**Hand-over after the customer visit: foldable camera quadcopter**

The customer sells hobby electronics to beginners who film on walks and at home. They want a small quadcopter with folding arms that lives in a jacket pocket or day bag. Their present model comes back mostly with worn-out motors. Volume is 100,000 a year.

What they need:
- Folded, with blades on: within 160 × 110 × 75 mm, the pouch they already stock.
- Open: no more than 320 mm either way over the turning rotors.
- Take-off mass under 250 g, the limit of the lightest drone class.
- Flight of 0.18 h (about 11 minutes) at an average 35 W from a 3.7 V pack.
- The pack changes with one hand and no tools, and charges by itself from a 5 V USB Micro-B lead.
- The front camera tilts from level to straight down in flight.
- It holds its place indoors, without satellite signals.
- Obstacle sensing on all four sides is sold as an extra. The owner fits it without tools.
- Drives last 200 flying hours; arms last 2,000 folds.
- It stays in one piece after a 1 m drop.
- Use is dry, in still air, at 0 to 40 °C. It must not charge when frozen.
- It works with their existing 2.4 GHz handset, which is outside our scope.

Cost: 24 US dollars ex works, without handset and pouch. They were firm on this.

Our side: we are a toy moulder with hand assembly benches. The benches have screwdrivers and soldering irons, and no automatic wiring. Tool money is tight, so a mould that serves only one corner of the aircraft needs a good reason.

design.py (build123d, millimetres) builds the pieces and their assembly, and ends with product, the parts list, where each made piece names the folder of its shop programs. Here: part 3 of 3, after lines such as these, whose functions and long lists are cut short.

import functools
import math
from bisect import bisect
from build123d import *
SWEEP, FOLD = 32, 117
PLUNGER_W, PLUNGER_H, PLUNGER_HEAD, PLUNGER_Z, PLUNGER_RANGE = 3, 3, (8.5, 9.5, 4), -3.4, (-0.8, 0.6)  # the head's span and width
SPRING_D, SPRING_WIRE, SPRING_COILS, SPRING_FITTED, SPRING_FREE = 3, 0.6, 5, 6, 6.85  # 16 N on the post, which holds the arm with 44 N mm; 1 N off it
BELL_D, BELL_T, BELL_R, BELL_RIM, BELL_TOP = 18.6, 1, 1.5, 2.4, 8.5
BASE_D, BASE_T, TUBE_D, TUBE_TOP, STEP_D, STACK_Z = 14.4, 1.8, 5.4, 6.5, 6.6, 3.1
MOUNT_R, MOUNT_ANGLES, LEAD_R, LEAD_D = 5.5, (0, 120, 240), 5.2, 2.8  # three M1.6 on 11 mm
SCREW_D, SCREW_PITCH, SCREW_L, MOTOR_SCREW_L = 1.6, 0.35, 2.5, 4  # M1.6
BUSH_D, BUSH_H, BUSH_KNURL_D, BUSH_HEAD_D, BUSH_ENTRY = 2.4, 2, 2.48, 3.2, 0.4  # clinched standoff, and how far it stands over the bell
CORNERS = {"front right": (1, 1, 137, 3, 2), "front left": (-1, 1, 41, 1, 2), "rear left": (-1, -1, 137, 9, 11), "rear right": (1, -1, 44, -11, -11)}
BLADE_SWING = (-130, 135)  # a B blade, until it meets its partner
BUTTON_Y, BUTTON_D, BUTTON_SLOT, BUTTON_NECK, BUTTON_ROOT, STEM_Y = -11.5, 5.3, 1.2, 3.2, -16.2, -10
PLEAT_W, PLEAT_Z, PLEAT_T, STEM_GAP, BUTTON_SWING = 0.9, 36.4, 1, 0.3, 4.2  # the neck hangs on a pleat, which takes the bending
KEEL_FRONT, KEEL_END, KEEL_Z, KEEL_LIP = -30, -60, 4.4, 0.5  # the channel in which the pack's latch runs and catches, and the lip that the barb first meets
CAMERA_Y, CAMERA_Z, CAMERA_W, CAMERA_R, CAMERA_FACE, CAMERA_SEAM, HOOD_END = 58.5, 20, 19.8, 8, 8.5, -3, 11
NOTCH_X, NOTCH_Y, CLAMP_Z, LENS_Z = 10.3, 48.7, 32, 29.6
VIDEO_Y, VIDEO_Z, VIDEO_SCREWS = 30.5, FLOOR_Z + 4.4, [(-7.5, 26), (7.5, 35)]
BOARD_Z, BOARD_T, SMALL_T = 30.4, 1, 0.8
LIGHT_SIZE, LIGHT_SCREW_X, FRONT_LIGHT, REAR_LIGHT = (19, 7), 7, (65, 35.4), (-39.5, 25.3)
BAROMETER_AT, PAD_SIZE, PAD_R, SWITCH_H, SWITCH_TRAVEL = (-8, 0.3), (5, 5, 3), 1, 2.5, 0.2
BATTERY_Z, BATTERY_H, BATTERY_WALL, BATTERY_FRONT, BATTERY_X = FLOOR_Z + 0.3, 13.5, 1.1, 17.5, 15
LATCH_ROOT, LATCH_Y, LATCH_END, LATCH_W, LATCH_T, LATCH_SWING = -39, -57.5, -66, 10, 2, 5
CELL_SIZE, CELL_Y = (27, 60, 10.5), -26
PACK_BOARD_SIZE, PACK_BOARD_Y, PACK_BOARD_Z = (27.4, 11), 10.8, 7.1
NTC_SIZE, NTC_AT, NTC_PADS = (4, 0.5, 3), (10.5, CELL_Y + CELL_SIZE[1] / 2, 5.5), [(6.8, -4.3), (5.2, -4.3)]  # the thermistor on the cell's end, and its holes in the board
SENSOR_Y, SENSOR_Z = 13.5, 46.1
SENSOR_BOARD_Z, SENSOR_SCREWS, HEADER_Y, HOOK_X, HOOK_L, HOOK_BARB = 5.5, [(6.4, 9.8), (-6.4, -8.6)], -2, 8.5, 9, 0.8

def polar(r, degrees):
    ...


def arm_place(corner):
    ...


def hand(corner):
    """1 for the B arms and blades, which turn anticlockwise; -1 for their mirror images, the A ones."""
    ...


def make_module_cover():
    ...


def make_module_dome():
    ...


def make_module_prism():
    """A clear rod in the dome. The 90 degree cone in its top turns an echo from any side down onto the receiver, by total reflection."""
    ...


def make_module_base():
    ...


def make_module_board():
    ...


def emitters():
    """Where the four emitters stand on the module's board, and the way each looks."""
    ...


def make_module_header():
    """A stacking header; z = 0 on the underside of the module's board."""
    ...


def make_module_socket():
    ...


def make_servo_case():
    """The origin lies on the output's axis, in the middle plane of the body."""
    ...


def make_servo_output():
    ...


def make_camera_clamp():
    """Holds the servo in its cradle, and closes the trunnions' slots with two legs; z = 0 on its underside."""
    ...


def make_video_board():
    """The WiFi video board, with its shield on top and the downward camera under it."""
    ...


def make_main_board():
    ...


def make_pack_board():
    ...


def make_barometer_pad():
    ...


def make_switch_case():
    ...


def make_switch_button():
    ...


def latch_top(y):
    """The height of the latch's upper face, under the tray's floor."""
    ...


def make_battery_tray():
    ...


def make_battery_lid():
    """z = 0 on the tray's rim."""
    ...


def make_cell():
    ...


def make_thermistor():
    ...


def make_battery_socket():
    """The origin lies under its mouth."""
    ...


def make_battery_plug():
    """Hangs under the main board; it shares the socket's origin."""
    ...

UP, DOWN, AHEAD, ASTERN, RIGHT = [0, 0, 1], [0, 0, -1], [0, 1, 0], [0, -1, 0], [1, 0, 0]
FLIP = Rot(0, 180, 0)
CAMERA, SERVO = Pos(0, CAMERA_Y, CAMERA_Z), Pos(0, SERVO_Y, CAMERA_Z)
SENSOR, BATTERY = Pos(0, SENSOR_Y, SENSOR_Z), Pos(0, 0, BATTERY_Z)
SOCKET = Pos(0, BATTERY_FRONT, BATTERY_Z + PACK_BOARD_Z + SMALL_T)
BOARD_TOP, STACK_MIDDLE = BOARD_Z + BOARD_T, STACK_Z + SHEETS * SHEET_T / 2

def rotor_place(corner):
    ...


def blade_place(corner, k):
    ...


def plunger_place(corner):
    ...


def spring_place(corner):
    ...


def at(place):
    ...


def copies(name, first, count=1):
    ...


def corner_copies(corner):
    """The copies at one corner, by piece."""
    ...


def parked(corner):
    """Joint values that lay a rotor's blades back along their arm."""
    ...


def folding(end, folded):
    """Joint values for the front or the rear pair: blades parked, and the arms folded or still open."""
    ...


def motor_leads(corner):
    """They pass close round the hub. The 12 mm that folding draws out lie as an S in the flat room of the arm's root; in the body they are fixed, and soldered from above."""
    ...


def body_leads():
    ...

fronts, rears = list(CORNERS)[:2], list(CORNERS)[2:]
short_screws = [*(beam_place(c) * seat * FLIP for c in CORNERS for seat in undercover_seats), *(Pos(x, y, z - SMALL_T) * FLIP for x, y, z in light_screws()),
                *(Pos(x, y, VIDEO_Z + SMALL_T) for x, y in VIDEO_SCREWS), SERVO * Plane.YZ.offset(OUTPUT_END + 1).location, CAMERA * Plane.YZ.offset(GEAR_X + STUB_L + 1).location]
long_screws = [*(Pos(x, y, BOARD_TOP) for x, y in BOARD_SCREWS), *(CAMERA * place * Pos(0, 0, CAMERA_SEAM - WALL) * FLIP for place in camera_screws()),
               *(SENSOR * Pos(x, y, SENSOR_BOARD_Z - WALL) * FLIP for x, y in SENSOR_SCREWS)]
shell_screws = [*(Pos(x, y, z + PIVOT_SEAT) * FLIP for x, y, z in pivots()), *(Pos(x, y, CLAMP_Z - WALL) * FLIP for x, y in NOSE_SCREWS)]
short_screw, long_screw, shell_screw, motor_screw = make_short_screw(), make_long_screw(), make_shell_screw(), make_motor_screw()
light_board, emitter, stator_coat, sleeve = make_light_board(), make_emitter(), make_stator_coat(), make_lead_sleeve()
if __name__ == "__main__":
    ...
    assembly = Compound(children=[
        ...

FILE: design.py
        SERVO * make_servo_case(),  # Servo case-1
        SERVO * make_servo_output(),  # Servo output-1
        Pos(0, 0, CLAMP_Z) * make_camera_clamp(),  # Camera clamp-1
        Pos(0, VIDEO_Y, VIDEO_Z) * make_video_board(),  # Video board-1
        Pos(0, 0, BOARD_Z) * make_main_board(),  # Main board-1
        Pos(*BAROMETER_AT, BOARD_TOP) * make_barometer_pad(),  # Barometer pad-1
        Pos(0, STEM_Y, BOARD_TOP) * make_switch_case(),  # Switch case-1
        Pos(0, STEM_Y, BOARD_TOP) * make_switch_button(),  # Switch button-1
        Pos(0, SENSOR_Y + HEADER_Y, BOARD_TOP) * make_module_socket(),  # Module socket-1
        SOCKET * make_battery_plug(),  # Battery plug-1
        Pos(0, *FRONT_LIGHT) * FLIP * light_board,  # Light board-1
        Pos(0, *REAR_LIGHT) * Pos(0, 0, -SMALL_T) * light_board,  # Light board-2

        SENSOR * make_module_base(),  # Module base-1
        SENSOR * make_module_cover(),  # Module cover-1
        SENSOR * make_module_dome(),  # Module dome-1
        SENSOR * make_module_prism(),  # Module prism-1
        SENSOR * Pos(0, 0, SENSOR_BOARD_Z) * make_module_board(),  # Module board-1
        SENSOR * Pos(0, HEADER_Y, SENSOR_BOARD_Z) * make_module_header(),  # Module header-1
        *[SENSOR * Location((x, y, SENSOR_BOARD_Z + SMALL_T), (0, 0, way)) * emitter for x, y, way in emitters()],  # Emitter
        BATTERY * make_battery_tray(),  # Battery tray-1
        BATTERY * Pos(0, 0, BATTERY_H - BATTERY_WALL) * make_battery_lid(),  # Battery lid-1
        BATTERY * Pos(0, CELL_Y, BATTERY_WALL) * make_cell(),  # Cell-1
        BATTERY * Pos(*NTC_AT) * make_thermistor(),  # Thermistor-1
        BATTERY * Pos(0, PACK_BOARD_Y, PACK_BOARD_Z) * make_pack_board(),  # Pack board-1
        SOCKET * make_battery_socket(),  # Battery socket-1
        *[place * short_screw for place in short_screws],  # Short screw
        *[place * long_screw for place in long_screws],  # Long screw
        *[place * shell_screw for place in shell_screws],  # Shell screw
    ])

    def made(name, material, finish, **more):
        return {name: {"folder": name.lower().replace(" ", "_"), "material": material, "finish": finish, **more}}

    def put(names, way=None, travel=30):
        return {"put": names, **({"from": way, "travel": travel} if way else {})}

    def tapped(male, x, y, z0, z1):
        return {"male": male, "d": SCREW_D, "pitch": SCREW_PITCH, "from": [x, y, z0], "to": [x, y, z1]}

    GLOSS, MATT, SMOKE = "#303032 paint", "#242426 plastic", "#a39a95 plastic"
    bodies, joins, joints, stops, springs, followers, drives, order = {"frame": []}, [], [], [], [], [], [], []
    for corner, (side, end, *_) in CORNERS.items():
        c, h = corner_copies(corner), hand(corner)
        arm, rotor, detent = f"{corner} arm", f"{corner} rotor", f"{corner} detent"
        bodies[arm] = [copy for name in ("Arm", "Root cover", "Undercover", "Short screw", "Motor cup", "Motor base", "Lead sleeve", "Motor screw", "Lamination", "Stator coat", "Winding",
                                        "Bearing outer ring", "Detent spring") for copy in c[name]]
        bodies[detent] = c["Detent plunger"]
        bodies[rotor] = [copy for name in ("Bell", "Magnet", "Shaft", "Shaft clip", "Bearing inner ring", "Blade bush", "Blade screw") for copy in c[name]]
        # Blade screws and motor screws are locked by a dry nylon patch, since liquid threadlocker cracks ABS and PC
        joins += [*([piece, *c["Motor base"], "glue"] for piece in (*c["Lead sleeve"], *c["Lamination"], *c["Bearing outer ring"])),
                  *([*c["Stator coat"], sheet, "glue"] for sheet in c["Lamination"]), [*c["Winding"], *c["Stator coat"], "tie"],
                  *([piece, *c["Bell"], "glue"] for piece in c["Magnet"]), *([piece, *c["Bell"], "press"] for piece in (*c["Shaft"], *c["Blade bush"])), [*c["Shaft clip"], *c["Shaft"], "snap"]]
        outward = [round(v, 4) for v in (*polar(1, plunger_place(corner).orientation.Z), 0)]
        joints += [{"name": f"{corner} fold", "type": "hinge", "on": "frame", "moves": arm, "at": at(arm_place(corner)), "axis": [0, 0, -h], "range": [0, FOLD],
                    "after": {**folding(-1, end > 0), **(folding(1, False) if end > 0 else {})}, "holds_by": [*c["Detent plunger"], "Lower shell-1"], "lifted": True},
                   {"name": detent, "type": "slide", "on": arm, "moves": detent, "at": at(spring_place(corner)), "axis": outward, "range": list(PLUNGER_RANGE)},
                   {"name": rotor, "type": "hinge", "on": arm, "moves": rotor, "at": at(rotor_place(corner)), "axis": UP}]
        for k, blade in enumerate(c["Blade"]):  # a blade hangs loose on its bush, and spin lines it up
            name, stands = f"{corner} blade {k + 1}", CORNERS[corner][3 + k]
            bodies[name] = [blade]
            joints.append({"name": name, "type": "hinge", "on": rotor, "moves": name, "at": at(blade_place(corner, k)), "axis": UP,
                           "range": sorted(h * angle - stands for angle in BLADE_SWING), "holds_by": "load"})
        stops += [{"joint": f"{corner} fold", "at": angle, "between": [*c["Arm"], "Lower shell-1"]} for angle in (0, FOLD)]
        stops.append({"joint": detent, "at": PLUNGER_RANGE[1], "between": [*c["Detent plunger"], *c["Arm"]]})
        springs.append({"copy": c["Detent spring"][0], "from": [arm, at(spring_place(corner) * Pos(0, 0, SPRING_FITTED))], "to": [detent, at(spring_place(corner))]})
        followers.append({"joint": detent, "between": [*c["Detent plunger"], "Lower shell-1"], "toward": -1})
        drives.append({"joint": rotor, "by": [*c["Winding"], c["Magnet"][0]], "rated": 0.005, "peak": 0.01, "speed": 54000})
        order += [{"group": f"{corner} bell", "steps": [put(c["Bell"]), put(c["Blade bush"], DOWN, 12), put(c["Shaft"], DOWN, 12), put(c["Magnet"], DOWN, 12)]},
                  {"group": f"{corner} stator", "steps": [put(c["Lamination"][:1]), *(put([sheet], UP, 8) for sheet in c["Lamination"][1:]),
                                                          {"put": c["Stator coat"], "in_place": "poured"}, {"put": c["Winding"], "in_place": "wound"}]},
                  {"group": f"{corner} motor", "steps": [
                      put(c["Motor base"]), put(c["Lead sleeve"], UP, 8), put([f"@{corner} stator"], UP, 8),
                      *(put([outer, inner], way, 6) for outer, inner, way in zip(c["Bearing outer ring"], c["Bearing inner ring"], (UP, DOWN))),
                      put([f"@{corner} bell"], UP, 15), put(c["Shaft clip"], [*(round(v, 4) for v in polar(-1, CORNERS[corner][2])), 0], 12)]},
                  {"group": arm, "steps": [put(c["Arm"]), put(c["Motor cup"], UP, 10), put([f"@{corner} motor"], UP, 15), put(c["Motor screw"], DOWN, 12),
                                           put(c["Root cover"], UP, 10), put(c["Detent plunger"], DOWN, 10), put(c["Detent spring"], DOWN, 10),
                                           put(c["Undercover"], DOWN, 10), put(c["Short screw"], DOWN, 10)]}]

    product = {
        "name": "Foldable camera quadcopter",
        "yearly": 100000,
        "pieces": {
            **made("Lower shell", "ABS", MATT), **made("Upper shell", "ABS", GLOSS), **made("Light strip", "PC", "#e4e8ec plastic"), **made("Nose lens", "PC", "#e4e8ec plastic"),
            **made("Arm B", "ABS", MATT), **made("Arm A", "ABS", MATT), **made("Root cover B", "ABS", GLOSS), **made("Root cover A", "ABS", GLOSS),
            **made("Front undercover", "ABS", MATT), **made("Rear undercover", "ABS", MATT), **made("Motor cup", "PC", "#39424b plastic"),
            **made("Detent plunger", "acetal (POM)", "white plastic"), **made("Detent spring", "spring steel", "steel"),
            **made("Motor base", "aluminium A380", "aluminium", threads=[tapped(False, *polar(MOUNT_R, a), 0, BASE_T) for a in MOUNT_ANGLES]),
            **made("Lamination", "electrical steel M270-35A", "steel"),
            **made("Bell", "steel DC01", "nickel"), **made("Shaft", "stainless steel 420", "stainless steel"),
            **made("Blade B", "PA6", SMOKE), **made("Blade A", "PA6", SMOKE),
            **made("Blade screw", "cold-heading steel C10C", "blackened steel", threads=[tapped(True, 0, 0, -SCREW_PITCH, -SCREW_L)]),
            **made("Camera front", "ABS", MATT), **made("Camera back", "ABS", MATT), **made("Camera clamp", "ABS", MATT),
            **made("Camera gear", "PA6", "white plastic"), **made("Servo pinion", "acetal (POM)", "white plastic"),
            **made("Module base", "ABS", MATT), **made("Module cover", "ABS", "#2c2c2e plastic"), **made("Module dome", "PC", "#08080a plastic"), **made("Module prism", "PC", "clear"),
            **made("Battery tray", "ABS", MATT), **made("Battery lid", "ABS", MATT), **made("Barometer pad", "foam", "black foam"),
            **made("Main board", "FR4", "black plastic"), **made("Module board", "FR4", "green plastic"), **made("Pack board", "FR4", "green plastic"), **made("Light board", "FR4", "white plastic"),
            "Stator coat": {"bought": "insulating epoxy resin, class F, laid on 0.15 thick", "material": "epoxy", "finish": "#1e201e paint", "grams": 0.1},
            "Winding": {"bought": "motor stator winding, enamelled copper wire 0.25 mm, 9 coils of 24 turns in delta, 3.7 V 4 A", "material": "copper", "finish": "copper", "grams": 1.3},
            "Magnet": {"bought": "motor rotor magnet, neodymium N45 arc 3.6 x 3.4 x 0.6", "finish": "nickel", "grams": 0.053},
            # The inner rings are a close sliding fit on the shaft, between its collar and its clip.
            "Bearing outer ring": {"bought": "flanged ball bearing F681XZZ 1.5 x 4 x 2", "finish": "steel", "grams": 0.12},
            "Bearing inner ring": {"bought": "flanged ball bearing F681XZZ 1.5 x 4 x 2", "finish": "steel", "grams": 0.04},
            "Shaft clip": {"bought": "E-clip DIN 6799 size 1.2", "material": "spring steel", "finish": "blackened steel", "grams": 0.01, "flexible": True},
            "Blade bush": {"bought": "self-clinching standoff M1.6 x 3, through thread", "material": "stainless steel 420", "finish": "stainless steel", "grams": 0.06,
                           "threads": [tapped(False, 0, 0, BUSH_H - BUSH_ENTRY, -BELL_T)]},
            "Lead sleeve": {"bought": "silicone cable sleeve 2.8 x 0.25", "material": "silicone", "finish": "black rubber", "grams": 0.01},
            "Camera module": {"bought": "camera module 1080p with M7 lens, 3.3 V 0.3 W", "finish": "#101014 paint", "grams": 0.8},
            "Servo case": {"bought": "micro servo 2 g, 3.7 V 0.3 A, 15 mN m", "finish": "black plastic", "grams": 1.9},
            "Servo output": {"bought": "micro servo 2 g, 3.7 V 0.3 A, 15 mN m", "material": "acetal (POM)", "finish": "white plastic", "grams": 0.1},
            "Video board": {"bought": "WiFi video module 2.4 GHz with optical-flow camera, 3.7 V 1 W", "finish": "#1b4a7a paint", "grams": 2.2},
            "Switch case": {"bought": "tact switch 4.2 x 3.2 x 2.5, 2.5 N, 12 V 50 mA", "finish": "steel", "grams": 0.06},
            "Switch button": {"bought": "tact switch 4.2 x 3.2 x 2.5, 2.5 N, 12 V 50 mA", "finish": "white plastic", "grams": 0.01},
            "Module socket": {"bought": "connector, elevated socket strip 1 x 4, 2 mm pitch, 1 A", "finish": "black plastic", "grams": 0.25},
            "Module header": {"bought": "connector, stacking pin header 1 x 4, 2 mm pitch, 1 A", "finish": "black plastic", "grams": 0.4},
            "Emitter": {"bought": "side-looking infrared LED 940 nm, 1.3 V 50 mA", "finish": "#2a2a3a paint", "grams": 0.03},
            "Cell": {"bought": "lithium polymer pouch cell 102760, 3.7 V 2000 mAh 10C", "finish": "aluminium", "grams": 36},
            "Thermistor": {"bought": "NTC film thermistor 68k with leads", "finish": "orange plastic", "grams": 0.01},
            "Battery socket": {"bought": "blade battery socket, 2 poles at 4 mm, 15 A", "finish": "black plastic", "grams": 0.5},
            "Battery plug": {"bought": "blade battery plug, right angle, flanged, 2 poles at 4 mm, 15 A", "finish": "black plastic", "grams": 0.9},
            "Short screw": {"bought": "TAPPING 1.4x4"}, "Long screw": {"bought": "TAPPING 1.4x5"}, "Shell screw": {"bought": "TAPPING 1.7x6"},
            "Motor screw": {"bought": "wafer-head machine screw M1.6 x 4 with nylon patch", "material": "cold-heading steel C10C", "finish": "zinc steel",
                            "threads": [tapped(True, 0, 0, 0, -MOTOR_SCREW_L)]}},
        "bodies": {**bodies,
                   "camera": ["Camera front-1", "Camera back-1", "Camera module-1", "Camera gear-1", "Short screw-24", *copies("Long screw", 5, 2)],
                   "servo output": ["Servo output-1", "Servo pinion-1", "Short screw-23"],
                   "battery": ["Battery tray-1", "Battery lid-1", "Cell-1", "Thermistor-1", "Pack board-1", "Battery socket-1"],
                   "switch button": ["Switch button-1"]},
        "joins": [*joins, ["Light strip-1", "Upper shell-1", "glue"], ["Nose lens-1", "Lower shell-1", "glue"], ["Camera module-1", "Camera front-1", "glue"],
                  ["Barometer pad-1", "Main board-1", "glue"], ["Module dome-1", "Module cover-1", "glue"], ["Module prism-1", "Module dome-1", "glue"],
                  *([part, "Main board-1", "solder"] for part in ("Battery plug-1", "Module socket-1", "Switch case-1")),
                  *([part, "Module board-1", "solder"] for part in ("Module header-1", *copies("Emitter", 1, 4))), ["Module base-1", "Upper shell-1", "snap"],
                  ["Cell-1", "Battery tray-1", "glue"], ["Thermistor-1", "Cell-1", "glue"], ["Battery socket-1", "Pack board-1", "solder"], ["Battery lid-1", "Battery tray-1", "weld"]],
        "joints": [*joints,
                   {"name": "camera tilt", "type": "hinge", "on": "frame", "moves": "camera", "at": at(CAMERA), "axis": [-1, 0, 0], "range": [0, 90]},
                   {"name": "servo", "type": "hinge", "on": "frame", "moves": "servo output", "at": at(SERVO), "axis": [-1, 0, 0], "range": [-90, 0]},
                   {"name": "battery", "type": "slide", "on": "frame", "moves": "battery", "at": [0, CELL_Y, BATTERY_Z + BATTERY_H / 2], "axis": ASTERN, "range": [0, 86],
                    "comes_out": True, "after": {"battery latch": LATCH_SWING}, "holds_by": ["Lower shell-1", "Battery tray-1"]},
                   {"name": "switch", "type": "slide", "on": "frame", "moves": "switch button", "at": [0, STEM_Y, BOARD_TOP + SWITCH_H], "axis": DOWN, "range": [0, SWITCH_TRAVEL]}],
        "stops": [*stops, {"joint": "battery", "at": 0, "between": ["Battery tray-1", "Lower shell-1"]}],
        "couples": [{"follows": "servo", "drive": "camera tilt", "ratio": -1, "between": ["Servo pinion-1", "Camera gear-1"]}],
        "springs": springs,
        "limbs": [{"name": "battery latch", "of": "Battery tray-1", "box": [[-LATCH_W / 2 - 0.3, LATCH_END - 1, KEEL_Z - BATTERY_Z - 2], [LATCH_W / 2 + 0.3, LATCH_ROOT - 0.1, -0.7]],
                   "at": [0, LATCH_ROOT - 0.1, BATTERY_Z + latch_top(LATCH_ROOT) - LATCH_T / 2], "axis": [-1, 0, 0], "range": [0, LATCH_SWING]},
                  {"name": "power button", "of": "Upper shell-1", "box": [[-BUTTON_D / 2 - 0.02, BUTTON_ROOT + PLEAT_W / 2, BOARD_TOP], [BUTTON_D / 2 + 0.02, BUTTON_Y + BUTTON_D / 2 + 0.02, 45]],
                   "at": [0, BUTTON_ROOT + PLEAT_W / 2, PLEAT_Z - PLEAT_T / 2], "axis": [-1, 0, 0], "range": [0, BUTTON_SWING]}],
        "followers": [*followers, {"joint": "switch", "between": ["Switch button-1", "power button"], "toward": -1}],
        "drives": [*drives, {"joint": "camera tilt", "by": ["Servo case-1", "Servo output-1"], "rated": 0.008, "peak": 0.013, "speed": 300}],
        "tools": [{"on": "Camera module-1", "at": [0, CAMERA_Y + HOOD_END, CAMERA_Z], "payload_kg": 0}],
        "balances": True,
        # VBAT: the pack, 3.7 V, 6 A in hover and 15 A at most, through its protection (21 A or more), its 20 A fuse and the 15 A blade plug, to the main switch and the regulator.
        #   Out of the drone, the step-down charger on the pack's board gives it 0.8 A from 5 V and loses 0.3 W; two wires go to the thermistor, which allows 0 to 45 C.
        # VSW: VBAT behind the 20 A main switch. Four three-phase bridges, each held to 3.5 A by its shunt, also when its rotor is blocked: three 28 AWG wires
        #   to each winding; back-EMF, no encoder, no brake. Tilt servo, 0.3 A: three-core lead to a 1 mm plug. Video board, 0.3 A: four-core lead
        #   to a 1 mm plug; the front camera's lead goes to it. Two light boards, 40 mA each: two wires each to a 1 mm plug, switched in their return.
        # 3V3: the main board's 600 mA regulator, 90 mA: processors, gyroscope, barometer, radio, and the obstacle module on its four-pin header.
        #   The power button switches it, and it holds the main switch shut: with 3V3 off, no bridge has a supply.
        "cables": [*(wire for corner in CORNERS for wire in motor_leads(corner)), *body_leads()],
        "order": [
            *order,
            {"group": "camera", "steps": [put(["Camera front-1"]), put(["Camera module-1"], ASTERN, 20), put(["Camera back-1"], ASTERN, 10), put(copies("Long screw", 5, 2), ASTERN, 12),
                                          put(["Camera gear-1"], RIGHT, 8), put(["Short screw-24"], RIGHT, 8)]},
            {"group": "servo", "steps": [put(["Servo case-1", "Servo output-1"]), put(["Servo pinion-1"], RIGHT, 8), put(["Short screw-23"], RIGHT, 8)]},
            {"group": "tilt drive", "steps": [put(["@camera"]), put(["@servo"], ASTERN, 10)]},
            {"group": "main board", "steps": [put(["Main board-1"]), put(["Battery plug-1"], DOWN, 10), put(["Module socket-1"], UP, 10),
                                              put(["Switch case-1", "Switch button-1"], UP, 10), put(["Barometer pad-1"], UP, 10)]},
            {"group": "upper shell", "steps": [put(["Upper shell-1"]), put(["Light strip-1"], DOWN, 25), put(copies("Light board", 1, 2), DOWN, 25), put(copies("Short screw", 17, 4), DOWN, 25)]},
            {"group": "module board", "steps": [put(["Module board-1"]), put(copies("Emitter", 1, 4), UP, 10), put(["Module header-1"], DOWN, 10)]},
            {"group": "module", "steps": [put(["Module cover-1"]), put(["Module dome-1"], DOWN, 20), put(["Module prism-1"], DOWN, 20), put(["@module board"], DOWN, 20),
                                          put(["Module base-1"], DOWN, 25), put(copies("Long screw", 7, 2), DOWN, 20)]},
            {"group": "pack board", "steps": [put(["Pack board-1"]), put(["Battery socket-1"], UP, 10)]},
            {"group": "cell", "steps": [put(["Cell-1"]), put(["Thermistor-1"], AHEAD, 10)]},
            {"group": "battery", "steps": [put(["Battery tray-1"]), put(["@cell", "@pack board"], UP, 15), put(["Battery lid-1"], UP, 10)]},
            put(["Lower shell-1"]), put(["Video board-1"], UP, 35), put(copies("Short screw", 21, 2), UP, 35), put(["@tilt drive"], UP, 35), put(["Camera clamp-1"], UP, 25),
            put(["Nose lens-1"], UP, 15), *(put([f"@{corner} arm"], UP, 40) for corner in (*rears, *fronts)), put(["@main board"], UP, 25), put(copies("Long screw", 1, 4), UP, 15),
            put(["@upper shell"], UP, 35), put(copies("Shell screw", 1, 6), DOWN, 35), put([*copies("Blade B", 1, 4), *copies("Blade A", 1, 4)], UP, 10),
            put(copies("Blade screw", 1, 8), UP, 10), put(["@module"], UP, 20), put(["@battery"], ASTERN, 90)],
        "show": [
            {"move": {"power button": BUTTON_SWING}, "seconds": 0.2}, {"move": {"power button": 0}, "light": True, "seconds": 0.2},
            {"move": {**{f"{c} rotor": 1800 * hand(c) for c in CORNERS}, "camera tilt": 90}, "seconds": 1.8, "steady": True},
            {"move": {**{f"{c} rotor": 3600 * hand(c) for c in CORNERS}, "camera tilt": 0}, "seconds": 1.8, "steady": True},
            {"move": {name: value + (3600 * hand(c) if name.endswith("rotor") else 0) for c in CORNERS for name, value in parked(c).items()}, "seconds": 0.8},
            {"move": {f"{c} fold": FOLD for c in rears}, "seconds": 0.8}, {"move": {f"{c} fold": FOLD for c in fronts}, "seconds": 0.8}],
        "spec": {"grams": 155, "volts": 3.7, "watts": 35, "run_hours": 0.18},
    }
